Subject: Driverless street sweeper with mist cannon

Dear design office,

Our city's cleansing department buys for a group of towns, by tender. We need a driverless, battery-powered street sweeper that cleans pavements and squares and can spray mist or disinfectant from a cannon on its roof. We expect to take 100 a year.

It must sweep at least 1.2 m in one pass and pick up sand, leaves and drink cans. With everything that sticks out, it must stay within 1.5 m width, 2.4 m length and 1.9 m height, and it must turn round between walls 4 m apart. Empty, it may weigh 500 kg, because a tail lift carries it.

It carries 65 kg of litter and 60 kg of liquid. The mist should reach 5 m, to the rear or to either side, and change direction while the machine drives. We need four hours of sweeping on one charge from our 48 V, 25 A depot chargers, 7 km/h between sites, and short 15 % ramps when fully laden.

One person empties it, and may lift no more than 25 kg at a time. Worn sweeping parts must be changed at the depot with hand tools, with nothing to set again afterwards. Bearings and drive parts should be standard sizes that any dealer can supply.

It lives outdoors, in rain and full summer sun. The emergency stop must meet ISO 3691-4 at performance level d, and the fan blades must be out of reach to ISO 13857.

This is a middle-priced machine: cost counts, but breakdowns cost us more. The builder is a sheet-metal and vehicle-body shop. Its router table takes 1250 mm, and there is no budget for hard moulds.

Kind regards,
Head of Fleet, City Cleansing

The designer's answer:

## What the pavement asks

I design for 550 kg laden: 125 kg of load on a machine of about 425 kg. A 15 % ramp takes 550 × 9.81 × 0.148 = 800 N, and rolling adds about 110 N. On 350 mm wheels that is 910 × 0.175 = 159 N m. Bumps count as 2 g.

## Main choices

| Question | Chosen | Alternative, and why it loses |
|---|---|---|
| Turning in 4 m | One front wheel, steering ±65° | Two front wheels 0.8 m apart, the inner one at 45°, need about 4.9 m over the outer brush |
| Picking up litter | Roller that throws it into bins; a small fan for dust | A suction mouth 650 × 15 mm at 40 m/s moves 0.39 m³/s. At 5 kPa and half efficiency that is 3.9 kW, or 16 kWh in four hours |
| Emptying | Twelve loose bins in a drawer | One 65 kg container needs a powered tipper |
| Body shells | Plastic sheet formed over one-sided tools | Hand-laid laminate costs hours per shell; injection needs hard moulds |

The wheelbase is 1070 mm. At 65° the turn centre lies 1070 / tan 65° = 499 mm from the middle, just outside the middle of the inner rear wheel at 465 mm, so neither driven wheel has to turn backward. The outer brush then sweeps a circle of 3.35 m. Raised, it swings a little forward and needs 3.41 m.

## Frame and traction

Two rails of 60 × 40 × 3 tube carry everything. Half of 5.4 kN, spread over 1070 mm and doubled for bumps, gives 5.4 × 1.07 / 8 = 0.72 kN m. With a section modulus of 8.6 cm³ that is 84 MPa, against S235's yield at 235; fatigue at the welds is still to be worked out.

A bought 48 V transaxle gives 220 N m peak at the two wheels together, against the ramp's 159. Its continuous 90 N m covers only about 7 %, so ramps must be short. At two wheel turns a second it runs 7.9 km/h.

The steering servo works through a 2:1 chain and gives 55 N m. With 40 % of the weight on an 80 mm tyre, turning on the spot takes about 0.8 × 2200 × 0.02 = 35 N m. Two taper roller bearings carry the kingpin, in a housing on a 12 mm plate across both cross tubes.

## From kerb to bin

The side brushes stand 886 mm apart and reach 222 mm from their centres, which gives a lane of 1330 mm. Their inner tips overlap the 646 mm roller by about 100 mm a side. At a post, a sprung plate lets each brush swing 53 mm inward. A screw actuator lifts each arm through a slot, so the brush also rides up freely.

The roller is 280 mm across and turns at 600 rpm. Its tips run at 8.8 m/s, which without drag lifts litter 8.8² / 19.6 = 4.0 m, against the bins' sill at 506 mm; leaves need a test. The tunnel's curved wall turns the litter level. The gap between roller and front wall is 48 mm, so a 66 mm can has to press 18 mm into the bristles.

An 800 W motor drives the roller through a 4:1 toothed belt, for 12 N m. With all 25 kg of the roller unit taken at 245 mm, the lift's 90 mm lever needs 25 × 9.81 × 245 / 90 = 670 N, against the actuator's 1000 N. Bumps make that 1340 N, which its maker must confirm it holds.

To change the roller, the right side door is swung up, the hatch's quarter-turn lock and two screws free the side panel under it, one knob frees the idler arm and three free the tunnel's door. The lift lever stays clamped on its shaft, and two dowels put the idler arm back in place, so the roller stays level.

Twelve bins stand in three rows of four and hold about 8 L each. Heaped to 10 L with wet sand, one weighs 10 × 2 kg/L + 1 kg = 21 kg; with only three bins, of 34 L, it would be 34 × 2 + 2 = 70 kg. The drawer runs out 970 mm, which brings the front row clear of the tail.

## Mist

Six nozzles of 0.17 L/min at 8 bar give 1 L/min. They lean into the jet of an axial fan. At an estimated 0.3 m³/s, the 134 mm throat gives 0.3 / 0.0141 = 21 m/s, and about a quarter more between the bars of its screen. A self-locking worm drive pans the cannon ±90°. Tilt, from 0 to 45°, is set by hand. With about 17 kg at 0.1 m on a 15 % slope, panning takes 2.5 N m of the drive's 15.

## Shells that grow in the sun

The hood is 1.8 m long and the router takes 1250 mm, so it is formed and routed as two shells, the longer 1.1 m, and bonded on straps. Plastic grows about 80 millionths per kelvin more than steel. Over 40 K that is 3 mm between front and rear stays. The hood is clamped in front only. At the rear it slides round steel bushes with 4 mm of room, and round the cannon's steel sleeves, where it moves about 4 mm, with 5 mm.

## Materials and processes at 100 a year

| Pieces | Material | Process, and what it asks |
|---|---|---|
| Frame, tunnel, deck, arms | S235 | Sawn tube and laser-cut plate, welded, powder coated; wide holes take up weld scatter |
| Kingpin, axle, roller hubs, pan spindle | C45 | Turned, zinc plated |
| Side doors, roof lid, bins, cannon's barrel | Aluminium 5052 | Laser-cut, folded or rolled; spun mouth |
| Lower side panels, hatches | S235 | Laser-cut, powder coated |
| Hopper, nozzle ring | Stainless 304 | Laser-cut and folded; rolled tube |
| Hood, nose, tail, trim | ASA | Formed, routed, painted; each drawn square to its tool |
| Tank | HDPE | Rotomoulded; the buyer must be asked whether the budget allows its metal mould; soft pads take its size scatter |
| Belt guard, steering cover | PA12 | Laser-sintered, no tool |

Motors, actuators, bearings, slides, pump, battery and sensors are bought. The bearings, the 5M belt and the 08B chain are standard sizes.

## Power, leads and stopping

A 48 V, 100 Ah pack holds 4.8 kWh. It feeds a 125 A fuse, an isolator and two contactors in series. Stop buttons, a radio stop, guard switches and the charging plug all open one safety relay. The relay drops both contactors and cuts the traction controller's torque, so one welded contact cannot keep the machine driving.

Long leads lie in a tray on each side. The filter lid comes off at one plug. Nose, hood and tail have a plug too, but the headlamps' leads run through plates of the frame, and lidar, beacon, antenna, isolator and charge socket keep leads of their own; all these must also be undone. The cannon's hose and fan cable rise through its hollow spindle.

## Assembly and service

Weld and coat the frame. Fit steering, axle, roller and side brushes; then filter, tank, battery and electronics; then the shells. The drawer is shimmed to the welded bay, the sides are hung, and the cannon goes on last. The filter lifts out through a roof hatch, but its fan's lead must be unplugged before the lid can come up.

## Check against the brief

Some changes required below before release are not in the model yet: it still has the weaker slides, the coarse mouth screen and the small battery, and lacks the leg under the tail and the safety scanners.

| Target | Verdict |
|---|---|
| Sweep 1.2 m | Met: 1.33 m |
| Sand, leaves, cans | To be tested; cans are the tight case |
| 1.5 × 2.4 × 1.9 m | Met: 1.33 × 2.11 m with the cannon level, 1.64 m with it at 45° |
| Turn in 4 m | Met: 3.41 m at worst, with the brushes raised |
| 500 kg empty | Estimated at 380 to 435 kg; to be weighed |
| 65 kg of litter | Met at 0.68 kg/L, as the bins hold 12 × 8 = 96 L; dry leaves fill the 96 L first |
| 60 kg of liquid | Met: the tank is 375 mm high and holds 63 L, or 61 L if it is moulded 1 % small each way. One 45 mm lower would hold 6.5 × 2.7 × 0.45 dm = 7.9 L less, only 55 L |
| Mist 5 m, rear and sides | Direction met; reach to be tested; pump and seals to be checked against the buyer's disinfectant |
| Four hours | Not shown: 4.8 / 1.15 kW estimated mean = 4.2 h until flat, but 3.8 h with a tenth kept back. The pack has to grow; to be tested |
| 48 V, 25 A charger | Met: about 4 h for 100 Ah |
| 7 km/h; 15 % ramp | Speed met: 7.9 km/h. Short ramps take 159 of 220 N m; the maker must confirm that peak and its duration |
| 25 kg lift | Met: 21 kg for a bin heaped with wet sand |
| Brush change | Met: hand tools, nothing reset |
| Standard sizes | Met for bearings, belt and chain; motors and transaxle are their makers' own units, so there it stays open until second sources are found |
| Rain and sun | To be tested |
| Stop at level d | Designed for it; to be validated |
| Fan blades | Missed at the mouth: for children its 24 mm openings need 550 mm to the blades and have 270, so they must shrink to 20 mm. The 8 mm slots are met: over 50 mm at the cannon, where children need 40; 30 mm under the roof, where adults need 20 |
| Middle price | Not costed; to be done before release |
| Few breakdowns | Not shown: needs bearing lives and an endurance run |

Weak spots that stay open: the side doors' holding hinge is made to order, so spares must be stocked, and changing the battery means removing the cannon, the trim round the hood, the hood itself and the bridge over the battery. That needs a quicker way out, or the buyer's consent.

## Wet sand aboard, people in the way

The full drawer hangs about 95 kg a metre behind the rear axle, so tipping needs a test. Full of wet sand, it is too heavy for its slides, which carry 120 kg a pair: that need is missed. Before release the sweeper needs a leg under the tail, down before the drawer unlocks, and stronger slides, both fit for twelve heaped bins, or 12 × 10 L × 2 kg/L = 240 kg of wet sand, plus 30 kg of drawer and bins. Whether slides that strong fit the 19 mm beside the drawer must still be checked.

The stop chain does not by itself make person detection safe, so that need is missed too; lidar, radar and rear sonars need their own risk assessment. Before release, outdoor safety scanners of level d, front and rear, must cut the drive's torque and close its brake; their range has to be worked out from the distance it needs to stop downhill with that sand aboard, reaction time included.

design.py (build123d, millimetres) builds the pieces and their assembly, and ends with product, the parts list, where each made piece names the folder of its shop programs. Part 1 of 6:

FILE: design.py
"""Driverless street sweeper with a mist cannon. x across, y from the nose rearward, z up."""

import contextlib
import functools
import math

from build123d import *


# ---------------------------------------------------------------- sizes of the body
WALL = 4
TRIM_WALL = 3
GAP = 3  # between panels
SIDE = 524  # half width over the lower panels
DOOR = 498  # half width over the side doors
SEAM_Z, SEAM_TILT = 514, 9  # the plane in which the shoulder trim meets the nose
NOSE_BACK = 418  # rear edge of the nose at the floor, from where it runs square to that plane
CHIN_Z, CHIN_X, NOTCH_Z, NOTCH_X, NOTCH_R = 62, 322, 246, 434, 40
NOSE_ANGLES = (9, 20, 88.5)
# height, tip, half width at the rear edge, front radius, radius of the arc between front and corner
NOSE_ROWS = ((20, 54, 524, 1400, 1080), (260, 8, 530, 1650, 1020), (370, 1, 529, 1700, 970))
SHOULDER_ROWS = ((-42, -2, 526, 1700, 920), (0, 19, 513, 1600, 790), (18, 34, 498, 1585, 775))  # heights above the seam
LAMP_X, LAMP_Y, LAMP_Z = 372, 104, 370  # centre of a dish's floor
DISH_R, DISH_DRAFT = 69, 20
LAMP_SCREWS = [(x, z) for x in (-45, 45) for z in (-27, 27)]
RADAR_X, RADAR_Z, RADAR_PITCH, RADAR_LEAD = -5, 353, 50, -52
HOOD_FRONT, HOOD_REAR = (12, 35, 90), (25, 60, 90)
# height, half width, front tip and radii, rear tip and radii
HOOD_ROWS = ((470, 439, 12, 1200, 380, 2000, 600, 300), (1100, 428, 252, 1400, 235, 1807, 600, 300))
HOOD_EDGE_Z, HOOD_TILT = 503, 14  # the plane of the hood's lower edge
ROOF_Z, ROOF_FALL = 1082, 2
ROOF_R, RIB_R, DISH_EDGE_R = 15, 17, 11
RIB_FOOT, RIB_LEAN = (64, 645), 13.5
STRIP = (58, 330, 222)  # width, length, and its middle up the rib; it lies on the rib, not in it
LIDAR_Y, LIDAR_Z, PAD_D = 385, 1091, 196
BAR_X, BAR_Z, BAR_SIZE, BAR_GASKET = 265, 1048, (198, 30, 12), 1.2
BELT_Z, BELT_RISE = 906, 2  # the line of the doors' hinges, at y = 0
TRIM_LEAN, TRIM_FLAT, TRIM_R = 40, 35, 27
TRIM_X, TRIM_FOOT, TRIM_END = 495, 286, 600  # the trim's ends meet the roof rails, in a seam
TRIM_PULL = 18  # the trim is formed and routed leaning so far forward
TAIL_Y, TAIL_LEAN, TAIL_ANGLES = 1606, 6, (22, 52, 76)  # front edge of the tail shell at the floor
# height above the hinge line, tip, half width, radii
TAIL_ROWS = ((-900, 1888, 524, 800, 360), (-400, 1904, 524, 750, 325), (-290, 1900, 498, 640, 370), (3, 1890, 498, 590, 420),
             (41, 1858, 466, 558, 388), (44, 1786, 395, 487, 317))
TAIL_FOOT = -70  # its lower edge, where that plane passes y = 0
DRAWER_X, DRAWER_Z = 346, (86, 436)  # the opening for the hopper, square to the tail's pull
VENTS = [(0, z) for z in range(560, 730, 24)]  # the suction fan's way out
SILL_Z, WAIST_Z = 92, 474  # lower and upper edge of the side panels, the upper at y = 0
COVER_Y, COVER_Z, COVER_R, COVER_FACE_R, COVER_H = 1330, 262, 228, 184, 24
COVER_FLANGE = 2.8  # bonded behind the side panel
COVER_TAPE, COVER_TAPE_R = (12, 1), COVER_R + 3  # width and thickness; the foam lets the plastic cover grow on the steel
MAST_Y = 1734  # the cannon's pan axis


def sin(degrees):
    return math.sin(math.radians(degrees))


def cos(degrees):
    return math.cos(math.radians(degrees))


def tan(degrees):
    return math.tan(math.radians(degrees))


def sloped(z, angle):
    """A plane through (0, 0, z) that rises rearward."""
    return Plane((0, 0, z), (1, 0, 0), (0, -sin(angle), cos(angle)))


SEAM, BELT, ROOF = sloped(SEAM_Z, SEAM_TILT), sloped(BELT_Z, BELT_RISE), sloped(ROOF_Z, -ROOF_FALL)
NOSE_EDGE = Plane((0, NOSE_BACK, 0), (1, 0, 0), (0, -cos(SEAM_TILT), -sin(SEAM_TILT)))
TAIL_EDGE = Plane((0, TAIL_Y, 0), (1, 0, 0), (0, cos(TAIL_LEAN), sin(TAIL_LEAN)))
RIB = Plane((0, *RIB_FOOT), (1, 0, 0), (0, -cos(RIB_LEAN), sin(RIB_LEAN)))


# ---------------------------------------------------------------- outer form
def bow(tip, side, radii, angles, inset=0, way=1):
    """Right half of a rounded end in plan: three tangent arcs from the tip, the last running out toward the point `side`.
    Gives the start, and each arc's middle and end."""
    x = depth = start = 0
    points = [(0, tip + way * inset)]
    for radius, end in zip((*radii, None), angles):
        if radius is None:
            radius = ((side[0] - x) * sin(end) - (way * (side[1] - tip) - depth) * cos(end)) / (1 - cos(end - start))
        cx, cd = x - radius * sin(start), depth + radius * cos(start)
        points += [(cx + (radius - inset) * sin(a), tip + way * (cd - (radius - inset) * cos(a))) for a in ((start + end) / 2, end)]
        x, depth, start = cx + radius * sin(end), cd - radius * cos(end), end
    return points


def arcs(points):
    """The five arcs of a whole bow, left to right."""
    both = [(-x, y) for x, y in points[:1:-1]] + [points[0]] + points[2:]
    return [Edge.make_three_point_arc(*both[k:k + 3]) for k in range(0, 10, 2)]


def open_plan(points, angle, to_y):
    """A bow, carried on straight to to_y and closed there."""
    x, y = points[-1]
    far = x + abs(to_y - y) / tan(angle)
    return Wire([*arcs(points), Edge.make_line((x, y), (far, to_y)), Edge.make_line((far, to_y), (-far, to_y)), Edge.make_line((-far, to_y), (-x, y))])


def mitres(steps, wall):
    """For a wall through (height, half width) steps: how far each row moves in and down on the inside."""
    leans = [math.degrees(math.atan2(a[1] - b[1], b[0] - a[0])) for a, b in zip(steps, steps[1:])]
    pairs = zip([leans[0], *leans], [*leans, leans[-1]])
    return [(wall * cos((a + b) / 2) / cos((a - b) / 2), wall * sin((a + b) / 2) / cos((a - b) / 2)) for a, b in pairs]


def nose_bow(row, inset=0):
    return bow(row[1], (row[2], 385), row[3:], NOSE_ANGLES, inset)


@functools.cache
def nose_body(wall=0):
    """The solid nose, smaller by wall, with the two lamp dishes."""
    moves = mitres([(-200, -SHOULDER_ROWS[0][1])] + [(r[0], -r[1]) for r in SHOULDER_ROWS], wall)[1:]
    back = 470 + 5 * wall
    low = [Pos(0, 0, r[0]) * open_plan(nose_bow(r, wall), NOSE_ANGLES[2], back) for r in NOSE_ROWS]
    high = [SEAM.offset(r[0] - down) * open_plan(nose_bow(r, inset), NOSE_ANGLES[2], back) for r, (inset, down) in zip(SHOULDER_ROWS, moves)]
    lip = SHOULDER_ROWS[2]
    high[2] = SEAM.offset(lip[0] + 14 - moves[2][1]) * open_plan(nose_bow(lip, moves[2][0] + 14 * tan(TRIM_LEAN)), NOSE_ANGLES[2], back)
    with BuildPart() as nose:
        add(Solid.make_loft([*low, high[0]]))
        add(Solid.make_loft(high, ruled=True))
        for s in (1, -1):
            before = set(nose.edges())
            add(dish(s, wall), mode=Mode.SUBTRACT)
            fillet([e for e in nose.edges() if e not in before and e.center().Y < LAMP_Y + 8 and abs(e.center().X - s * LAMP_X) < 140
                    and e.bounding_box().min.Y < LAMP_Y - 14 and e.geom_type == GeomType.BSPLINE and abs(e.center().Z - LAMP_Z) < 100 and on_dish(e, s, wall)], DISH_EDGE_R - wall)
    return nose.part


def dish_radius(y, wall):
    return DISH_R + wall / cos(DISH_DRAFT) + (LAMP_Y - y) * tan(DISH_DRAFT)


def on_dish(edge, s, wall):
    return all(abs(math.hypot(p.X - s * LAMP_X, p.Z - LAMP_Z) - dish_radius(p.Y, wall)) < 0.05 for p in (edge @ 0.1, edge @ 0.5, edge @ 0.9))


def dish(s, wall):
    with BuildPart() as cone:
        with BuildSketch(Plane.XZ.shift_origin((s * LAMP_X, 0, LAMP_Z)).offset(-LAMP_Y - wall).rotated((0, 90 + 90 * s, 0))):
            Circle(dish_radius(LAMP_Y + wall, wall))
        extrude(amount=130, taper=-DISH_DRAFT)
        fillet(cone.edges().filter_by(GeomType.CIRCLE).sort_by(Axis.Y)[-1], 8 + wall)
    return cone.part


@functools.cache
def hood_drum(wall=0):
    """The hood's walls, without roof, rib and pad."""
    wires = []
    for z, half, front, r1, r2, rear, r3, r4 in HOOD_ROWS:
        a, b = bow(front, (half, 0), (r1, r2), HOOD_FRONT, wall), bow(rear, (half, 0), (r3, r4), HOOD_REAR, wall, -1)
        sides = [Edge.make_line((s * a[-1][0], a[-1][1]), (s * b[-1][0], b[-1][1])) for s in (1, -1)]
        wires.append(Pos(0, 0, z - wall * sin(11)) * Wire([*arcs(a), sides[0], *arcs(b)[::-1], sides[1]]))
    return Solid(Shell([Face(f.outer_wire()) if f.is_planar else f for f in Solid.make_loft(wires, ruled=True).faces()])).fix()


def hood_side(z):
    """Half width of the hood at a height."""
    (z0, x0), (z1, x1) = (r[:2] for r in HOOD_ROWS)
    return x0 + (x1 - x0) * (z - z0) / (z1 - z0)


def rib_body(wall):
    with BuildPart() as rib:
        with BuildSketch(RIB.offset(-wall)) as face:
            foot = wall * tan(21)
            Polygon((-68 + wall * tan(35), foot), (68 - wall * tan(35), foot), (82 - wall * tan(35), 480), (-82 + wall * tan(35), 480), align=None)
            fillet(face.vertices().group_by(Axis.Y)[0], 24 - wall * tan(30))
        with BuildSketch(RIB.offset(-130)) as root:
            flank, foot = 130 * tan(20) - wall / cos(20), 130 * tan(48) - wall / cos(48)
            Polygon((-68 - flank + foot * 14 / 480, -foot), (68 + flank - foot * 14 / 480, -foot), (82 + flank, 480), (-82 - flank, 480), align=None)
            fillet(root.vertices().group_by(Axis.Y)[0], 24 + flank)
        loft(ruled=True)
        fillet(rib.faces().filter_by(RIB).sort_by(Axis.Y)[0].edges().sort_by(Axis.Z)[:-1], RIB_R - wall)
    return rib.part


@functools.cache
def hood_body(wall=0):
    """The solid hood, smaller by wall: drum, rib, roof and lidar pad."""
    roof, drum, rib = ROOF.offset(-wall), hood_drum(wall), rib_body(wall)
    with BuildPart() as hood:
        add([drum, rib])
        before = {*drum.edges(), *rib.edges()}
        fillet([e for e in hood.edges() if e not in before and (e @ 0.5).Z < 1090 and abs((e @ 0.5).X) < 150 and e.geom_type == GeomType.BSPLINE
                and all(b.shell().distance_to(e @ 0.5) < 0.01 for b in (drum, rib))], 12 + wall)
        split(bisect_by=roof, keep=Keep.BOTTOM)
        fillet(hood.faces().filter_by(roof).sort_by(Axis.Z)[-1].edges(), ROOF_R - wall)
        with BuildSketch(Plane.XY.offset(LIDAR_Z - wall)):
            with Locations((0, LIDAR_Y)):
                Circle(PAD_D / 2 - wall * tan(30))
        before = set(hood.edges())
        extrude(amount=-30, taper=-30)
        top, foot = (e for e in hood.edges().sort_by(Axis.Z, reverse=True) if e not in before and e.is_closed)
        fillet(top, ROOF_R - wall)
        fillet(min(hood.edges(), key=lambda e: (e.center() - foot.center()).length + abs(e.length - foot.length)), 10 + wall)
    return hood.part


def tail_bow(row, inset=0):
    edge = (TAIL_Y - BELT_Z * tan(TAIL_LEAN)) * cos(TAIL_LEAN) / cos(TAIL_LEAN - BELT_RISE) - row[0] * tan(TAIL_LEAN - BELT_RISE)
    return bow(row[1], (row[2], edge), row[3:], TAIL_ANGLES, inset, -1)


@functools.cache
def tail_body(wall=0):
    moves = mitres([(r[0], r[2]) for r in TAIL_ROWS], wall)
    planes = [BELT.offset(r[0] - down) for r, (_, down) in zip(TAIL_ROWS, moves)]
    with BuildPart() as tail:
        add(Solid.make_loft([p * open_plan(tail_bow(r, inset), TAIL_ANGLES[2], 1450 - 3 * wall) for p, r, (inset, _) in zip(planes, TAIL_ROWS, moves)], ruled=True))
        for plane, radius in ((planes[4], TRIM_R), (planes[3], 20)):
            fillet([e for e in tail.edges() if all(abs(plane.to_local_coords(e @ k).Z) < 0.01 for k in (0, 0.5, 1)) and plane.to_local_coords(e @ 0.5).Y > 1455], radius - wall)
    return tail.part


def trim_line(reach, depth=0, below=0):
    """Across the shoulder trim, `depth` under its face: the chamfer, a round, and the flat toward the hood. x points inward."""
    n = Vector(cos(TRIM_LEAN), -sin(TRIM_LEAN))
    along = Vector(sin(TRIM_LEAN), cos(TRIM_LEAN))
    centre = along * TRIM_FLAT + n * TRIM_R
    arc = [centre + Vector(-cos(a), sin(a)) * (TRIM_R - depth) for a in (TRIM_LEAN, TRIM_LEAN / 2 + 45, 90)]
    return [Edge.make_line(n * depth - along * below, arc[0]), Edge.make_three_point_arc(*arc), Edge.make_line(arc[2], (reach, arc[2].Y))]


def between(a, b):
    """A wall's section between two lines of edges."""
    return Wire([*a, Edge.make_line(a[-1] @ 1, b[-1] @ 1), *b[::-1], Edge.make_line(b[0] @ 0, a[0] @ 0)])


@functools.cache
def trim_stations():
    """The trim's lower edge on the right: stations round the nose in the seam plane, then up the leg to the roof rail."""
    points = nose_bow(SHOULDER_ROWS[1], -(TRIM_WALL + 0.2) / cos(TRIM_LEAN))
    x, s = points[-1]
    foot = SEAM.from_local_coords((x, s))
    low, high, leg = 85, 55, 71
    run = TRIM_FOOT - foot.Y
    bends = [(run / cos(SEAM_TILT), 0), (low * math.radians(leg - SEAM_TILT), leg - SEAM_TILT), (None, 0), (high * math.radians(leg - BELT_RISE), BELT_RISE - leg)]
    y, z, heading, gone, stations = foot.Y, foot.Z, SEAM_TILT, 0, []
    for length, turn in bends:
        if length is None:
            length = (5 - high * (1 - cos(leg - BELT_RISE)) - BELT.to_local_coords((0, y, z)).Z) / sin(leg - BELT_RISE)
        count = round(max(length / 22, abs(turn) / 11))
        for _ in range(count):
            stations.append((gone, y, z, heading))
            chord = length / count * (sin(turn / count / 2) / math.radians(turn / count / 2) if turn else 1)
            y, z, heading, gone = y + chord * cos(heading + turn / count / 2), z + chord * sin(heading + turn / count / 2), heading + turn / count, gone + length / count
    stations.append((gone, y, z, heading))
    front, planes = Wire([SEAM * e for e in arcs(points)]), []
    for k in range(25):
        way = front % (0.5 + k / 50)
        planes.append(Plane(front @ (0.5 + k / 50), SEAM.z_dir.cross(way), way))
    for gone, y, z, heading in stations:
        t = min(max((gone - run) / 125, 0), 1)
        yaw, wide = (90 - NOSE_ANGLES[2]) * (1 - t), x + min(gone, run + 20) / tan(NOSE_ANGLES[2])
        way = Vector(sin(yaw), cos(yaw) * cos(heading), cos(yaw) * sin(heading))
        planes.append(Plane((wide + (TRIM_X - wide) * t ** 3 * (10 - 15 * t + 6 * t * t), y, z), Vector(0, -sin(heading), cos(heading)).cross(way), way))
    start = BELT.to_local_coords(planes[-1].origin).Y
    return planes + [rail_plane(start + (TRIM_END - start) * k / 4) for k in range(1, 5)]


NOSE_FRAME, HOOD_FRAME, TAIL_FRAME, TRIM_FRAME = (sloped(0, a) for a in (SEAM_TILT, HOOD_TILT, TAIL_LEAN, TRIM_PULL))  # each shell lies square to its forming tool
TRIM_BREAKS = (6, 15, 25, 28, 34, 40, 47, 53)  # stations at which one stretch ends and the next begins


@functools.cache
def trim_edge(k):
    """Where the trim's back ends at a station, just short of the hood."""
    frame = trim_stations()[k]
    return frame.to_local_coords(hood_drum(-1).shell().distance_to_with_closest_points(frame * Wire(trim_line(140, TRIM_WALL)))[1])


@functools.cache
def trim_back():
    """The trim's back, wider and longer than the trim: the top of its forming tool."""
    stations = (*trim_stations(), rail_plane(TRIM_END + 25))
    lines = [Wire(trim_line(max(trim_edge(min(k, len(stations) - 2)).X + 14, 50), TRIM_WALL, 26)) for k in range(len(stations))]
    right = [frame * Wire([Edge.make_spline([line @ (k / 20) for k in range(21)], parameters=list(range(21)))]) for frame, line in zip(stations, lines)]
    breaks = (0, *TRIM_BREAKS, len(right) - 1)
    band = [Shell.make_loft(right[a:b + 1]).face() for a, b in zip(breaks, breaks[1:])]
    return Shell([*band, *(face.mirror(Plane.YZ) for face in band)])


def trim_section(k):
    """Face and back of the trim's wall at a station; its edges are cut along the pull."""
    frame, face, pull = trim_stations()[k], Wire(trim_line(140, 0, 12)), TRIM_FRAME.z_dir
    across = Vector(pull.dot(frame.x_dir), pull.dot(frame.y_dir)).normalized() * 12
    start, end = (face.param_at_point(face.distance_to_with_closest_points(Edge.make_line(p - across, p + across))[1]) for p in (Vector(), trim_edge(k)))
    outside = [frame.from_local_coords(face @ (start + (end - start) * n / 10)) for n in range(11)]
    return [Edge.make_spline(points, parameters=list(range(11))) for points in (outside, [meets(trim_back(), p, -pull).position for p in outside])]


def round_the_nose(right):
    """The solid through the sections on the right, and through their mirror images."""
    sections = [[e.mirror(Plane.YZ) for e in pair] for pair in right[:0:-1]] + right
    wires = [between([face], [back]) for face, back in sections]
    breaks = sorted(len(right) - 1 + s * k for s in (1, -1) for k in (*TRIM_BREAKS, len(right) - 1))
    walls = [f for a, b in zip(breaks, breaks[1:]) for f in Shell.make_loft(wires[a:b + 1]).faces()]
    return Solid(Shell([*walls, *(Face.make_surface_from_curves(*sections[k]) for k in (0, -1))])).fix()


def rail_plane(along):
    """The trim's section plane on the right roof rail."""
    return Plane(BELT.from_local_coords((TRIM_X, along, 5)), (-1, 0, 0), BELT.y_dir)


def meets(body, start, way):
    """The place on a body's skin that a line from start first meets, its z pointing out."""
    point, normal = min(body.find_intersection_points(Axis(start, way)), key=lambda hit: (hit[0] - Vector(start)).length)
    return Plane(point, z_dir=normal if normal.dot(Vector(way)) < 0 else -normal).location


# ---------------------------------------------------------------- features that many pieces share
LOW, HIGH = (Align.CENTER, Align.CENTER, Align.MIN), (Align.CENTER, Align.CENTER, Align.MAX)
CLEAR = {3: 3.4, 4: 4.5, 5: 5.5, 6: 6.6, 8: 9, 10: 11, 12: 13.5}  # clearance holes
RIVET_HOLE = {4: 6, 5: 7, 6: 9}  # for rivet nuts, wherever the wall is thinner than the screw
PITCH = {3: 0.5, 4: 0.7, 5: 0.8, 6: 1, 8: 1.25, 10: 1.5, 12: 1.75}
X, Y, Z = Vector(1, 0, 0), Vector(0, 1, 0), Vector(0, 0, 1)
SIDES = (1, -1)  # 1 is the +x side


def at(point, way=Z):
    """A place at a point, with its z along way."""
    way = Vector(way).normalized()
    return Plane(point, Y if abs(way.X) > 0.9 else X - way * way.X, way).location


def grid(xs, ys):
    return [(x, y) for x in xs for y in ys]


def circle(d, count, start=0):
    return [(d / 2 * cos(start + 360 * k / count), d / 2 * sin(start + 360 * k / count)) for k in range(count)]


def block(x, y, z, mode=Mode.ADD):
    """A box between two limits on each axis."""
    with Locations((min(x), min(y), min(z))):
        Box(*(abs(b - a) for a, b in (x, y, z)), align=(Align.MIN,) * 3, mode=mode)


def rod(places, d, length, mode=Mode.ADD):
    """A cylinder along z of each place."""
    with Locations(*places):
        Cylinder(d / 2, abs(length), align=LOW if length > 0 else HIGH, mode=mode)


def bore(places, d, depth, clear=1):
    """A hole into the face at each place, whose z points out of it."""
    rod([(p if isinstance(p, Location) else Pos(*p)) * Pos(0, 0, clear) for p in places], d, -depth - clear, Mode.SUBTRACT)


def holes(points, d):
    """Round holes in the open sketch."""
    with Locations(*points):
        Circle(d / 2, mode=Mode.SUBTRACT)


def slots(points, length, width, angle=0):
    with Locations(*points):
        SlotOverall(length, width, rotation=angle, mode=Mode.SUBTRACT)


def outline(*corners):
    """A face through corners (x, y) or (x, y, radius)."""
    points, ends = [Vector(*c[:2]) for c in corners], []
    for k, (p, corner) in enumerate(zip(points, corners)):
        a, b, r = (points[k - 1] - p).normalized(), (points[(k + 1) % len(points)] - p).normalized(), corner[2] if len(corner) > 2 else 0
        half = math.acos(max(-1, min(1, a.dot(b)))) / 2
        ends.append((p + a * (r / math.tan(half)), p + (a + b).normalized() * (r / math.sin(half) - r), p + b * (r / math.tan(half))) if r else (p,))
    edges = []
    for before, here in zip([ends[-1], *ends], ends):
        edges += [Edge.make_line(before[-1], here[0])] if (before[-1] - here[0]).length > 1e-6 else []
        edges += [Edge.make_three_point_arc(*here)] if len(here) == 3 else []
    face = Face(Wire(edges))
    return face if face.normal_at().Z > 0 else -face


def folded(t, *line, r=None):
    """The section of a sheet, t thick, that lies to the left of a line; a corner's third number is its inside radius."""
    points, near, far = [Vector(*c[:2]) for c in line], [], []
    ways = [(b - a).normalized() for a, b in zip(points, points[1:])]
    for k, (p, a, b) in enumerate(zip(points, [ways[0], *ways], [*ways, ways[-1]])):
        inner = line[k][2] if len(line[k]) > 2 else r or t
        q, turn = p + Vector(-a.Y - b.Y, a.X + b.X) * (t / (1 + a.dot(b))), a.cross(b).Z
        near.append((p.X, p.Y, 0 if abs(turn) < 1e-9 else inner + t * (turn > 0)))
        far.append((q.X, q.Y, 0 if abs(turn) < 1e-9 else inner + t * (turn < 0)))
    return outline(*near, *far[::-1])


def turned(*corners, mode=Mode.ADD):
    """A body of revolution about z, through corners (radius, z) or (radius, z, corner radius)."""
    revolve(Plane.XZ * outline(*corners), Axis.Z, mode=mode)


def prism(plane, face, start, end, mode=Mode.ADD):
    """A face drawn on a plane, extruded between two heights above it."""
    extrude(plane.offset(start) * face, amount=end - start, dir=plane.z_dir, mode=mode)


SIDE_VIEW = Plane.YZ  # (y, z), x above it
FRONT_VIEW = Plane.XZ  # (x, z), -y above it


def rounded(x, y, r):
    """A rectangle between two limits on each axis, with round corners."""
    return outline((x[0], y[0], r), (x[1], y[0], r), (x[1], y[1], r), (x[0], y[1], r))


def shaft(*steps):
    """A turned piece from (diameter, start, end) steps along z, with a lead-in at each end."""
    corners = [(d / 2, z) for d, *ends in steps for z in ends]
    (r0, z0), (r1, z1), way = corners[0], corners[-1], math.copysign(0.6, corners[-1][1] - corners[0][1])
    turned((0, z0), (r0 - 0.6, z0), (r0, z0 + way), *corners[1:-1], (r1, z1 - way), (r1 - 0.6, z1), (0, z1))


def seat(*steps):
    """A stepped bore from (diameter, start, end) steps along z, with a lead-in at each mouth."""
    corners = [(d / 2, z) for d, *ends in steps for z in ends]
    (r0, z0), (r1, z1), way = corners[0], corners[-1], math.copysign(0.5, corners[-1][1] - corners[0][1])
    turned((0, z0), (r0 + 0.5, z0), (r0, z0 + way), *corners[1:-1], (r1, z1 - way), (r1 + 0.5, z1), (0, z1), mode=Mode.SUBTRACT)


SEAT_GRIP, JOURNAL_GRIP = 0.02, 0.015  # interference of a pressed bearing ring: N7 in its seat, m5 on its ground journal
KEYS = {14: (5, 3), 20: (6, 3.5), 25: (8, 4), 28: (8, 4)}  # DIN 6885 A: shaft, then width and depth in the shaft
KEY_HEIGHT = {5: 5, 6: 6, 8: 7}


def keyseat(d, middle, length):
    """The pocket for a key, on the +x side of a shaft along z."""
    width, depth = KEYS[d]
    prism(SIDE_VIEW, rounded((-width / 2, width / 2), (middle - length / 2, middle + length / 2), width / 2), d / 2 - depth, d, Mode.SUBTRACT)


def keyway_top(d):
    return d / 2 - KEYS[d][1] + KEY_HEIGHT[KEYS[d][0]] + 0.3


def keyway(d, start, end, play=0.04):
    block((0, keyway_top(d)), (-(KEYS[d][0] + play) / 2, (KEYS[d][0] + play) / 2), (start, end), Mode.SUBTRACT)


def tapped(places, d, depth, pitch=None):
    """The female threads of a bought unit."""
    places = [p if isinstance(p, Location) else Pos(*p) for p in places]
    return [{"male": False, "d": d, "pitch": pitch or PITCH[d], "from": list(p.position), "to": list((p * Pos(0, 0, -depth)).position)} for p in places]


def stud(d, pitch, start, end):
    return [{"male": True, "d": d, "pitch": pitch, "from": [0, 0, start], "to": [0, 0, end]}]


def under(points, z=0):
    """Places on a face that looks down."""
    return [at((x, y, z), -Z) for x, y in points]


# ---------------------------------------------------------------- standard parts
ACROSS_FLATS = {4: 7, 5: 8, 6: 10, 8: 13, 10: 16, 12: 18}
BALL_6204, BALL_3204, BALL_6006 = (20, 47, 14), (20, 47, 20.6), (30, 55, 13)
SOCKET = {3: 2.5, 4: 3, 5: 4, 6: 5, 8: 6}


def hexagon(flats, start, end, mode=Mode.ADD):
    prism(Plane.XY, outline(*circle(flats / cos(30), 6)), start, end, mode)


def make_cap_screw(d, length):
    """ISO 4762"""
    with BuildPart() as screw:
        shaft((d, -length, 0), ({3: 5.5, 4: 7, 5: 8.5, 6: 10, 8: 13}[d], 0, d))
        hexagon(SOCKET[d], 0.45 * d, d, Mode.SUBTRACT)
    return screw.part


def make_button_screw(d, length):
    """ISO 7380"""
    r, h = {4: 7.6, 5: 9.5, 6: 10.5}[d] / 2, 0.55 * d
    with BuildPart() as screw:
        turned((0, -length), (d / 2 - 0.5, -length), (d / 2, 0.5 - length), (d / 2, 0), (r, 0), (r, 0.2 * h), (0.78 * r, 0.68 * h), (0.45 * r, h), (0, h))
        hexagon(SOCKET[d - 1], 0.3 * h, h, Mode.SUBTRACT)
    return screw.part


def make_bolt(d, length):
    """ISO 4017"""
    with BuildPart() as bolt:
        turned((0, -length), (d / 2 - 0.6, -length), (d / 2, 0.6 - length), (d / 2, 0), (0, 0))
        hexagon(ACROSS_FLATS[d], 0, {6: 4, 8: 5.3, 10: 6.4, 12: 7.5}[d])
    return bolt.part


def make_set_screw(d, length):
    """ISO 4026"""
    with BuildPart() as screw:
        shaft((d, -length, 0))
        hexagon(d / 2, -d / 2, 0, Mode.SUBTRACT)
    return screw.part


def make_lock_nut(d):
    """ISO 10511"""
    flats, top = {4: (3.2, 5), 5: (4.7, 6.2), 6: (5.2, 7), 8: (6.8, 9.2), 10: (8.4, 11.4)}[d]
    with BuildPart() as nut:
        hexagon(ACROSS_FLATS[d], 0, flats)
        turned((0, flats), (0.47 * ACROSS_FLATS[d], flats), (0.4 * ACROSS_FLATS[d], top), (0, top))
        bore([(0, 0, top)], d, top)
    return nut.part


def make_e_clip(groove):
    """DIN 6799, open toward +x"""
    outside, thick = {6: (12, 0.7), 9: (18.5, 1.1)}[groove]
    with BuildPart() as clip:
        with BuildSketch():
            Circle(outside / 2)
            Circle(groove / 2, mode=Mode.SUBTRACT)
            Rectangle(outside, 0.85 * groove, align=(Align.MIN, Align.CENTER), mode=Mode.SUBTRACT)
        extrude(amount=thick)
    return clip.part


def make_key(width, length):
    """DIN 6885 A, lying along z with its foot at x = 0"""
    with BuildPart() as key:
        prism(SIDE_VIEW, rounded((-width / 2, width / 2), (-length / 2, length / 2), width / 2), 0, KEY_HEIGHT[width])
    return key.part


def ring(inside, outside, height):
    with BuildPart() as piece:
        turned((inside / 2, 0), (outside / 2, 0), (outside / 2, height), (inside / 2, height))
    return piece.part


def make_bearing_ring(size, outer):
    """A sealed ball bearing (bore, outside, width): the inner ring with its balls, or the outer with its race and seals."""
    d, outside, width = size
    land, race, edge, play = d / 2 + 0.16 * (outside - d), d / 2 + 0.34 * (outside - d), width / 4, 0.02
    with BuildPart() as piece:
        if outer:
            turned((outside / 2, 0), (land + play, 0), (land + play, edge - play), (race + play, edge - play),
                   (race + play, width - edge + play), (land + play, width - edge + play), (land + play, width), (outside / 2, width))
        else:
            turned((d / 2, 0), (land, 0), (land, edge), (race, edge), (race, width - edge), (land, width - edge), (land, width), (d / 2, width))
    return piece.part


def make_rivet_nut(d, closed=False):
    """As set, flush with the face at z = 0; the bulge behind the wall is not drawn"""
    r, mouth = RIVET_HOLE[d] / 2 + 0.015, [(d / 2 + 0.1, 0), (d / 2 + 0.1, -0.7 * d), (d / 2, -0.7 * d)]
    end = [(d / 2, -2.4 * d), (0, -2.4 * d), (0, -2.6 * d), (r, -2.6 * d)] if closed else [(d / 2, -1.9 * d), (r, -1.9 * d)]
    with BuildPart() as nut:
        turned(*mouth, *end, (r, 0))
    return nut.part


def make_ring_nut():
    """KMK 6, which locks itself on the thread"""
    with BuildPart() as nut:
        turned((15, 0), (19, 0), (22.5, 2), (22.5, 9), (15, 9))
        with PolarLocations(22.5, 4):
            Box(4, 5, 20, mode=Mode.SUBTRACT)
    return nut.part


def make_panel_nut(d):
    with BuildPart() as nut:
        hexagon(d + 5, 0, 4)
        bore([(0, 0, 4)], d, 5)
    return nut.part


def make_taper_cone():
    """32006: the inner ring with its rollers, thick end at z = 0"""
    with BuildPart() as cone:
        turned((15, 0), (21, 0), (24.5, 1), (24.5, 4), (21.5, 16), (19, 16), (15, 16))
    return cone.part


def make_taper_cup():
    with BuildPart() as cup:
        turned((24.6, 4), (27.5, 4), (27.5, 17), (21.35, 17))
    return cup.part


# ---------------------------------------------------------------- nose, hood and trim
def mirrored(place):
    """The same place on the other side of the vehicle."""
    p, z = place.position, Plane(place).z_dir
    return at((-p.X, p.Y, p.Z), (-z.X, z.Y, z.Z))


def both(places):
    return [*places, *(mirrored(p) for p in places if abs(p.position.X) > 1)]


def on_chamfer(frame, up=12, depth=0):
    """A screw's place on the trim's chamfer."""
    return at(frame.from_local_coords((up * sin(TRIM_LEAN) + depth * cos(TRIM_LEAN), up * cos(TRIM_LEAN) - depth * sin(TRIM_LEAN))),
              frame.y_dir * sin(TRIM_LEAN) - frame.x_dir * cos(TRIM_LEAN))


TRIM_SCREWS = both([on_chamfer(trim_stations()[k]) for k in (0, 10, 20)])
RAIL_SCREWS = (565, 780, 1010, 1240, 1455)  # along the hinge line; the first holds the trim's end
LAMP_HOLES = [at((s * LAMP_X + x, LAMP_Y, LAMP_Z + z), -Y) for s in SIDES for x, z in LAMP_SCREWS]
PANEL_HOLE = 22.5  # for M22 locks, buttons and sensors
PEDESTAL_BOLTS, WEDGE, WEDGE_H = circle(116, 4, 45), (70, 81), 6  # the roof wedges: radii, and mean height
BEACON, FILLER, ANTENNA = (-200, 1600), (200, 925), (0, 700)
LID_Y, LID, OPENING = 1029, (368, 519), (330, 481)  # the roof's lid over electronics box, tank and filter, and its opening: half sizes
LID_T, LID_LIFT, LID_GASKET = 3, 2, 3
ROOF_HATCH_Y, ROOF_HATCH, ROOF_HATCH_LAP = 1302, (326, 204), 14  # the hatch in that lid, over the filter: half sizes of its opening
ROOF_HINGE, ROOF_HINGE_X, ROOF_LOCK = (12, 36), 200, (220, ROOF_HATCH[1] - 20)  # knuckle and leaf; the rest from the hatch's middle
ROOF_HINGE_Y = -ROOF_HATCH[1] - ROOF_HATCH_LAP - 2
# Wide holes take up the weldment's scatter. The hood is clamped at its front stays only; at the rear ones, under the cannon and under the
# roof lid it slides round steel bushes, as the sun stretches it 3 mm more than the metal
WIDE = {4: 9, 5: 7, 6: 9}
LID_HOLE, SLIDING_HOLE, MAST_HOLE = 13, 17, 24
LID_BUSH, SHELL_BUSH = (CLEAR[5], 9, LID_LIFT + LID_T, 22), (CLEAR[6], 9, WALL + 0.25, 26)  # bore, spigot and its length, flange
BUSH_FLANGE = 1.6
LID_SCREWS = grid((-356, 356), (-507, -254, 0, 254, 507)) + grid((0,), (-507, 507))
# The router's table takes 1250: the hood is two shells, bonded on straps in this plane, filled and painted as one
HOOD_SEAM, SEAM_GLUE = Plane(HOOD_FRAME.y_dir * 930, X, HOOD_FRAME.y_dir), 0.15
NOSE_BOLT = (340, 400)
LIDAR_BOLTS, BEACON_BOLTS, LIDAR_LEAD, BEACON_LEAD = circle(84, 3, 30), circle(70, 3), 20, 16
BASE_GASKET, BASE_GASKET_FITTED = 1.5, 1.2  # under lidar and beacon
HOOD_BOLTS = ((440, 645, (-38, 0)), (1375, 880, (-32, 32)))  # each stay's y, and the height and offsets of its two screws
BAR_ENDS = (BAR_X - BAR_SIZE[0] / 2 + 8, BAR_X + BAR_SIZE[0] / 2 - 8)


@functools.cache
def nose_screws():
    return both([at(meets(nose_body(), (600, *NOSE_BOLT), -X).position + X * 0.15, X)])


@functools.cache
def radar_seat():
    skin = Plane(meets(nose_body(), (RADAR_X, -50, RADAR_Z), Y))
    return at(skin.origin + skin.z_dir * 0.02, skin.z_dir)


@functools.cache
def bar_seats():
    """The two screws and the lead of the right light bar."""
    return [meets(hood_drum(), (x, 0, BAR_Z), Y) for x in (*BAR_ENDS, BAR_X)]


def hood_screws(k):
    """On the front (0) or the rear (1) stays."""
    (z0, x0), (z1, x1) = (r[:2] for r in HOOD_ROWS)
    y, z, offsets = HOOD_BOLTS[k]
    return both([at((hood_side(z), y + dy, z), (z1 - z0, 0, x0 - x1)) for dy in offsets])


def on_roof(x, y):
    return at((x, y, ROOF_Z - y * tan(ROOF_FALL)), ROOF.z_dir)


def notch():
    """Chin and brush cut-out, seen square to the nose's corner."""
    return outline((100, 0), (100, CHIN_Z - 1), (CHIN_X, CHIN_Z - 1, 40), (NOTCH_X, NOTCH_Z, 35), (900, NOTCH_Z), (900, 0))


def notch_blend():
    """In (y, z): the cut-out's rear corner, which runs down into the side panel's edge."""
    y, z = nose_edge(NOTCH_Z) - 20, NOTCH_Z
    return outline((y - 40, z), (y, z, NOTCH_R), (y + 60 * cos(60), z - 60 * sin(60)), (y + 60, z + 10), (y - 40, z + 10))


def square_to(frame, piece):
    """A shell in the frame in which it is formed and routed."""
    with BuildPart() as shell:
        add(frame.to_local_coords(piece))
    return shell.part


def make_nose():
    with BuildPart() as nose:
        add(nose_body())
        split(bisect_by=NOSE_EDGE)
        split(bisect_by=SEAM.offset(SHOULDER_ROWS[2][0]), keep=Keep.BOTTOM)
        split(bisect_by=Plane.XY.offset(CHIN_Z))
        add(nose_body(WALL), mode=Mode.SUBTRACT)
        for s in SIDES:
            with BuildPart(mode=Mode.SUBTRACT):
                prism(Plane((0, 0, 0), (s * cos(16), sin(16), 0), (sin(16), -s * cos(16), 0)), notch(), -700, 700)
                prism(SIDE_VIEW, notch_blend(), s * NOTCH_X, s * 600, Mode.SUBTRACT)
        bore(LAMP_HOLES, WIDE[4], 8)
        bore([at((s * LAMP_X, LAMP_Y, LAMP_Z), -Y) for s in SIDES], 16, 8)
        bore([radar_seat() * Pos(s * RADAR_PITCH / 2, 0) for s in SIDES], CLEAR[5], 8)
        bore([radar_seat() * Pos(RADAR_LEAD, 0)], 12, 10)
        bore([p * Pos(0, 0, -TRIM_WALL) for p in TRIM_SCREWS], RIVET_HOLE[5], 6)
        bore(nose_screws(), WIDE[5], 6)
    return square_to(NOSE_FRAME, nose.part)


def roof_opening():
    """In plan, square to the hood's pull."""
    ends = [HOOD_FRAME.to_local_coords((on_roof(0, LID_Y) * Pos(0, s * OPENING[1])).position).Y for s in (-1, 1)]
    return rounded((-OPENING[0], OPENING[0]), ends, 30)


@functools.cache
def hood_wall():
    with BuildPart() as hood:
        add(hood_body())
        split(bisect_by=sloped(HOOD_EDGE_Z, HOOD_TILT))
        add(hood_body(WALL), mode=Mode.SUBTRACT)
        bore(hood_screws(0), WIDE[6], 6)
        bore(hood_screws(1), SLIDING_HOLE, 6)
        prism(HOOD_FRAME, roof_opening(), 600, 1100, Mode.SUBTRACT)
        bore([on_roof(0, LID_Y) * Pos(x, y) for x, y in LID_SCREWS], RIVET_HOLE[5], 6)
    return hood.part


def make_hood():
    with BuildPart() as hood:
        add(hood_wall())
        split(bisect_by=HOOD_SEAM.offset(-SEAM_GLUE), keep=Keep.BOTTOM)
        bore([(x, LIDAR_Y + y, LIDAR_Z) for x, y in LIDAR_BOLTS], CLEAR[5], 6)
        bore([(0, LIDAR_Y, LIDAR_Z)], LIDAR_LEAD, 6)
        bore(both(bar_seats()[:2]), CLEAR[4], 6)
        bore(both(bar_seats()[2:]), 10, 6)
        bore(TRIM_SCREWS[:1], 9, 20)  # room for the nut of the trim's middle screw
    return square_to(HOOD_FRAME, hood.part)


def make_rear_hood():
    with BuildPart() as hood:
        add(hood_wall())
        split(bisect_by=HOOD_SEAM)
        bore([(x, MAST_Y + y, 1030) for x, y in PEDESTAL_BOLTS], MAST_HOLE, 20)
        bore([on_roof(0, MAST_Y)], 45, 6)
        bore([on_roof(*BEACON) * Pos(x, y) for x, y in BEACON_BOLTS], CLEAR[5], 6)
        bore([on_roof(*BEACON)], BEACON_LEAD, 6)
    return square_to(HOOD_FRAME, hood.part)


def centred(half, length, r):
    return rounded((-half, half), (-length, length), r)


def make_hood_strap():
    return plate(centred(30, 155, 6), TRIM_WALL)


def strap_place(s):
    """On the inside of the hood's wall, along the seam."""
    middle = HOOD_SEAM.origin + HOOD_FRAME.z_dir * 665
    (z0, x0), (z1, x1) = (r[:2] for r in HOOD_ROWS)
    inward = Vector(s * (z0 - z1), 0, x1 - x0)
    return Plane(middle + X * s * (hood_side(middle.Z) - WALL - 0.03), HOOD_FRAME.z_dir.cross(inward), inward).location


def roof_hinge_screws(way):
    """On the hatch (1) or on the lid (-1), from the hatch's middle."""
    return [(s * ROOF_HINGE_X + dx, ROOF_HINGE_Y + way * (ROOF_HINGE[1] - 10)) for s in SIDES for dx in (-22, 22)]


def make_roof_lid():
    middle = ROOF_HATCH_Y - LID_Y
    return plate(centred(*LID, 12) - Pos(0, middle) * centred(*ROOF_HATCH, 14), LID_T, (LID_SCREWS, LID_HOLE), (moved([FILLER], 0, -LID_Y), 45),
                 (moved([ANTENNA], 0, -LID_Y), PANEL_HOLE), (moved(roof_hinge_screws(-1), 0, middle), CLEAR[4]))


def make_filter_hatch():
    x, y = ROOF_LOCK
    return plate(centred(*(half + ROOF_HATCH_LAP for half in ROOF_HATCH), 28), LID_T, (roof_hinge_screws(1), CLEAR[4]), (grid((-x, x), (y,)), PANEL_HOLE))


def make_hatch_gasket():
    """Hinges and locks hold it at two thirds of this thickness."""
    return plate(centred(*(half + ROOF_HATCH_LAP - 1 for half in ROOF_HATCH), 27) - centred(*(half + 2 for half in ROOF_HATCH), 16), LID_GASKET)


def make_lock_keeper():
    """Bonded under the roof's edge: the lock's cam rides up its ramp, and draws the hatch onto its gasket."""
    with BuildPart() as keeper:
        prism(SIDE_VIEW, outline((-16, 0), (16, 0), (16, WALL / 2), (6, WALL), (-16, WALL)), -50, 50)
    return keeper.part


def make_lid_gasket():
    """The lid's bushes hold it at two thirds of this thickness."""
    return plate(centred(OPENING[0] + 18, OPENING[1] + 18, 48) - centred(OPENING[0] + 1, OPENING[1] + 1, 31), LID_GASKET)


def flanged_bush(inside, spigot, length, flange):
    """The screw clamps the bush, not the panel under its flange."""
    with BuildPart() as bush:
        shaft((spigot, -length, 0), (flange, 0, BUSH_FLANGE))
        bore([(0, 0, BUSH_FLANGE)], inside, length + BUSH_FLANGE)
    return bush.part


def make_lid_bush():
    return flanged_bush(*LID_BUSH)


def make_shell_bush():
    return flanged_bush(*SHELL_BUSH)


def make_rib_strip():
    with BuildPart() as strip:
        with BuildSketch():
            RectangleRounded(*STRIP[:2], 6)
        extrude(amount=1)
    return strip.part


def trim_holes():
    return TRIM_SCREWS + both([on_chamfer(rail_plane(RAIL_SCREWS[0]), 22)])


def make_shoulder_trim():
    with BuildPart() as trim:
        add(round_the_nose([trim_section(k) for k in range(len(trim_stations()))]))
        bore(trim_holes(), CLEAR[5], 5)
    return square_to(TRIM_FRAME, trim.part)


def tail_along(height):
    """Where the tail's front edge crosses a line that runs a height above the hinge line."""
    return (TAIL_Y - BELT_Z * tan(TAIL_LEAN)) * cos(TAIL_LEAN) / cos(TAIL_LEAN - BELT_RISE) - height * tan(TAIL_LEAN - BELT_RISE)


def roof_rail():
    with BuildPart() as rail:
        extrude(rail_plane(TRIM_END + 2) * Face(between(*(trim_line(TRIM_X - 432, depth) for depth in (0, TRIM_WALL)))), amount=tail_along(42) - TRIM_END - 2 - 1.5, dir=BELT.y_dir)
        bore([on_chamfer(rail_plane(y), 22) for y in RAIL_SCREWS[1:]], CLEAR[5], 5)
    return rail.part


def left_hand(piece):
    """The piece for the other side."""
    with BuildPart() as other:
        add(mirror(piece, Plane.YZ, mode=Mode.PRIVATE))
    return other.part


def make_roof_rail_left():
    return roof_rail()


def make_roof_rail_right():
    return left_hand(roof_rail())


# ---------------------------------------------------------------- tail
TAIL_VIEW = Plane((0, 0, 0), (-1, 0, 0), TAIL_EDGE.z_dir)  # x and height, square to the tail's pull
TAB = (24, 130, 6, 100)  # width, height, thickness, pitch of its two screws
TAB_SPOTS = {"rail": (372, 430), "stand": (112, 850), "hopper": (120, 440)}


def on_tail(x, z):
    """A place on the tail's skin, with its y up the wall."""
    place = Plane(meets(tail_body(), (x, 2200, z), -Y))
    return Plane(place.origin, Z.cross(place.z_dir), place.z_dir).location


def tab_places(kind):
    """The faces of two tabs behind the tail's wall; the wall's curve leaves them a little short in the middle."""
    x, z = TAB_SPOTS[kind]
    return [on_tail(s * x, z) * Pos(0, 0, -WALL - (0.4 if kind == "rail" else 0.2)) for s in SIDES]


def tab_screws(kind):
    x, z = TAB_SPOTS[kind]
    return [on_tail(s * x, z) * Pos(0, dz * TAB[3] / 2, 0.02) for s in SIDES for dz in SIDES]


TAIL_FITTINGS = {"Stop button": [(205, 905), (-205, 905)], "Reset button": [(275, 880)], "Charge socket": [(-190, 770)], "Isolator": [(190, 770)], "Sonar": [(230, 215), (-230, 215)]}


def drawer_opening(gap=0):
    return rounded((gap - DRAWER_X, DRAWER_X - gap), (DRAWER_Z[0] + gap, DRAWER_Z[1] - gap), 0 if gap else 8)


def vent(x, z):
    return Pos(x, z) * rounded((-85, 85), (-6, 6), 6)


@functools.cache
def tail_neck():
    """The routed edge of the tail's shoulder, round the hood."""
    ledge, drum = BELT.offset(38), hood_drum(-2)
    points = [TAIL_FRAME.to_local_coords(meets(drum, ledge.from_local_coords((900 * sin(a), 1440 + 900 * cos(a))), -X * sin(a) - ledge.y_dir * cos(a)).position) for a in range(0, 91, 6)]
    points = [(-p.X, p.Y) for p in points[:0:-1]] + [(p.X, p.Y) for p in points]
    with BuildSketch(TAIL_FRAME) as neck:
        with BuildLine():
            Spline(points)
            Line(points[-1], points[0])
        make_face()
    return neck.sketch


@functools.cache
def tail_wall():
    with BuildPart() as wall:
        add(tail_body())
        add(tail_body(WALL), mode=Mode.SUBTRACT)
        split(bisect_by=TAIL_EDGE)
        split(bisect_by=sloped(TAIL_FOOT, TAIL_LEAN))
    return wall.part


def make_tail():
    with BuildPart() as tail:
        add(tail_wall())
        extrude(Pos(TAIL_FRAME.z_dir * 700) * tail_neck(), amount=300, dir=TAIL_FRAME.z_dir, mode=Mode.SUBTRACT)
        prism(TAIL_VIEW, drawer_opening(), 1650, 2100, Mode.SUBTRACT)
        for x, z in VENTS:
            prism(TAIL_VIEW, vent(x, z), 1650, 2100, Mode.SUBTRACT)
        bore(tab_screws("rail") + tab_screws("stand"), WIDE[6], 6)
        bore([on_tail(*p) for spots in TAIL_FITTINGS.values() for p in spots], PANEL_HOLE, 6)
    return square_to(TAIL_FRAME, tail.part)


def make_hopper_fascia():
    with BuildPart() as fascia:
        add(tail_wall())
        prism(TAIL_VIEW, drawer_opening(GAP + 1), 1650, 2100, Mode.INTERSECT)
        bore(tab_screws("hopper"), CLEAR[6], 6)
    return fascia.part


# ---------------------------------------------------------------- sides
PANEL_T, DOOR_T = 1.5, 2
RETURN, RETURN_ENDS = 30, (8, 125)  # the panel's edge is folded in behind the brush: how far, and from where to where over the sill
HATCH_Y, HATCH_Z = (482, 992), (208, 462)
HATCH_HINGES, HATCH_LOCK = (267, 403), (970, 335)
PANEL_SCREWS, PANEL_SCREW_HOLE = ((482, 146), (1040, 160)), 10

# A panel lifts off with its hatch once those two screws are out. Its top hangs on three hooks, which may lie anywhere along the stays' edges,
# and the screws' holes leave 2 mm all round: together they take up the weldment's 3 mm
PANEL_HOOKS, HOOK_FOOT, HOOK_DROP, HOOK_PLAY = ((440, 474), (1040, 490), (1520, 506)), (25, 15), 10, 0.5  # y, and the height of the edge that it hangs on
DOOR_LOCK = (1300, -150)  # along and under the hinge line
DOOR_HINGE, DOOR_SCREWS = (610, 1470), (640, 840, 1040, 1240, 1440)
DOOR_SLOT = 6.5  # in door and fixed leaf the middle screw has a round hole; the other four lie in slots along the hinge, under their heads


def nose_edge(z):
    return NOSE_BACK - z * tan(SEAM_TILT)


def tail_edge(z):
    return TAIL_Y - z * tan(TAIL_LEAN)


def waist(y):
    return WAIST_Z + y * tan(BELT_RISE)


def arch(radius, foot):
    """The wheel cover's outline in (y, z)."""
    return outline((COVER_Y - radius, foot), (COVER_Y + radius, foot), (COVER_Y + radius, COVER_Z + radius, radius), (COVER_Y - radius, COVER_Z + radius, radius))


def side_panel():
    front, rear = nose_edge(SILL_Z) + GAP, tail_edge(SILL_Z) - GAP
    with BuildPart() as panel:
        prism(FRONT_VIEW, folded(PANEL_T, (SIDE - 20, SILL_Z), (SIDE, SILL_Z), (SIDE, 600)), -1700, -300)
        top = [(y, waist(y)) for y in (tail_edge(waist(1550)) - GAP, nose_edge(waist(340)) + GAP)]
        prism(SIDE_VIEW, outline((front, SILL_Z), (front, 0), (rear, 0), (rear, SILL_Z), *top), 400, 600, Mode.INTERSECT)
        block((400, 600), (COVER_Y - COVER_R - 2, 1700), (0, SILL_Z + 2 * PANEL_T), Mode.SUBTRACT)
        block((400, 600), (300, front + 8), (0, SILL_Z + 2 * PANEL_T), Mode.SUBTRACT)
        edge = Plane((0, front, SILL_Z), X, SEAM.z_dir)
        prism(edge, rounded((400, 600), (-1, 5), 0), -10, RETURN_ENDS[1] + 2, Mode.SUBTRACT)
        prism(edge, folded(PANEL_T, (SIDE - RETURN, 0), (SIDE, 0), (SIDE, 6)), *RETURN_ENDS)
        prism(SIDE_VIEW, arch(COVER_R + 2, 0), 400, 600, Mode.SUBTRACT)
        prism(SIDE_VIEW, outline(*((y, z, 4) for y, z in ((HATCH_Y[0], HATCH_Z[0]), (HATCH_Y[1], HATCH_Z[0]), (HATCH_Y[1], HATCH_Z[1]), (HATCH_Y[0], HATCH_Z[1])))), 400, 600, Mode.SUBTRACT)
        bore([at((SIDE, y, z), X) for y, z in PANEL_SCREWS], PANEL_SCREW_HOLE, 3)
        bore([at((SIDE, HATCH_Y[0] - 14, z + dz), X) for z in HATCH_HINGES for dz in (-22, 22)], CLEAR[4], 3)
    return panel.part


def make_side_panel_left():
    return side_panel()


def make_side_panel_right():
    return left_hand(side_panel())


def hook(wall):
    """Its foot is welded to the panel at x = 0; it hangs at y = 0 on a wall of that thickness, and has a lead-in."""
    throat, (length, height) = wall + HOOK_PLAY, HOOK_FOOT
    tip = throat + 9
    with BuildPart() as piece:
        prism(FRONT_VIEW, folded(PANEL_T, (0, length), (0, 0), (tip, 0)), -height, 0)
        prism(Plane.XY, outline((throat, 0), (throat, 4 - HOOK_DROP), (throat + 2.5, -HOOK_DROP), (tip, -HOOK_DROP, 2), (tip, 0)), 0, PANEL_T)
    return piece.part


def make_panel_hook():
    return hook(STAY_T)


def make_mid_hook():
    return hook(POST[2])


def make_hatch():
    """Both sides: the hinge edge at x = 0, the middle of its height at y = 0."""
    with BuildPart() as hatch:
        with BuildSketch():
            with Locations(((HATCH_Y[1] - HATCH_Y[0]) / 2, 0)):
                RectangleRounded(HATCH_Y[1] - HATCH_Y[0] - 4, HATCH_Z[1] - HATCH_Z[0] - 4, 3)
            holes([(14, s * (HATCH_HINGES[1] - HATCH_HINGES[0]) / 2 + dz) for s in SIDES for dz in (-22, 22)], CLEAR[4])
            holes([(HATCH_LOCK[0] - HATCH_Y[0], 0)], PANEL_HOLE)
        extrude(amount=PANEL_T)
    return hatch.part


@functools.cache
def cover_body(wall=0):
    """The wheel cover as a solid on its flange, smaller by wall; x = 0 on the flange's outer face."""
    slope = math.degrees(math.atan2(COVER_H, COVER_R - COVER_FACE_R))
    with BuildPart() as cover:
        prism(SIDE_VIEW, arch(COVER_R + 60, -40), -60, -min(wall, COVER_FLANGE))
        extrude(SIDE_VIEW.offset(-wall) * arch(COVER_R - wall * tan(slope / 2), 20), amount=COVER_H, dir=X, taper=90 - slope)
        extrude(SIDE_VIEW.offset(COVER_H - wall) * arch(COVER_FACE_R - 18 - wall * tan(15), 74), amount=2, dir=X, taper=60)
    return cover.part


def make_wheel_cover():
    with BuildPart() as cover:
        add(cover_body())
        add(cover_body(TRIM_WALL), mode=Mode.SUBTRACT)
        prism(SIDE_VIEW, arch(COVER_R + 16, SILL_Z + 4), -TRIM_WALL - 1, 60, Mode.INTERSECT)
    return cover.part


def make_cover_tape():
    """x = 0 on the wheel cover's flange."""
    width, thick = COVER_TAPE
    with BuildPart() as tape:
        prism(SIDE_VIEW, arch(COVER_TAPE_R + width, SILL_Z + 4) - arch(COVER_TAPE_R, 0), 0, thick)
    return tape.part


DOOR_VIEW = Plane(BELT.origin, BELT.y_dir, X)  # along and above the hinge line


def hinge_slots(along, height):
    """For the outer four of a row of five hinge screws, along and above the hinge line."""
    with BuildSketch(mode=Mode.PRIVATE) as row:
        with Locations(*((y, height) for y in along if y != along[2])):
            SlotOverall(DOOR_SLOT, CLEAR[4])
    return row.sketch


def side_door():
    low = (WAIST_Z - BELT_Z) * cos(BELT_RISE) + GAP
    on_door = lambda y, z: tuple(DOOR_VIEW.to_local_coords((0, y, z)))[:2]
    with BuildPart() as door:
        prism(Plane(BELT.origin, X, -BELT.y_dir), folded(DOOR_T, (SIDE, low), (SIDE, TAIL_ROWS[1][0], 2), (DOOR, TAIL_ROWS[2][0], 250), (DOOR, -4)), -1600, -250)
        prism(DOOR_VIEW, outline(on_door(nose_edge(470) + GAP, 470), (tail_along(-450) - GAP, -450), (tail_along(-4) - GAP, -4), (460, -4, 50),
                      on_door(349, 595) + (40,), on_door(nose_edge(572) + GAP, 572)), 400, 600, Mode.INTERSECT)
        bore([at(BELT.from_local_coords((DOOR, DOOR_SCREWS[2], -17)), X)], CLEAR[4], 3)
        prism(DOOR_VIEW, hinge_slots(DOOR_SCREWS, -17), DOOR - 3, DOOR + 1, Mode.SUBTRACT)
        bore([at(BELT.from_local_coords((DOOR, *DOOR_LOCK)), X)], PANEL_HOLE, 3)
    return door.part


def make_side_door_left():
    return side_door()


def make_side_door_right():
    return left_hand(side_door())


# ---------------------------------------------------------------- lamps and sensors, bought
def make_headlamp():
    with BuildPart() as lamp:
        with BuildSketch():
            RectangleRounded(109, 74, 19)
        extrude(amount=12)
        fillet(lamp.edges().group_by(Axis.Z)[-1], 2)
        prism(Plane.XY, lens_outline(), 7, 13, Mode.SUBTRACT)
        bore([(x, z, 12) for x, z in LAMP_SCREWS], CLEAR[4], 13)
        bore([(x, z, 12) for x, z in LAMP_SCREWS], 8.2, 3)
    return lamp.part


def lens_outline():
    return outline(*((x, y, 31) for x, y in ((-51.5, -33), (51.5, -33), (51.5, 33), (-51.5, 33))))


def make_headlamp_lens():
    with BuildPart() as lens:
        prism(Plane.XY, lens_outline(), 7, 13)
        for x, y in grid((-30, -10, 10, 30), (-17, 17)) + grid((-40, -21, 0, 21, 40), (0,)):
            with Locations((x, y, 13)):
                Cone(8.8 if x else 7, 4, 2, align=LOW)
    return lens.part
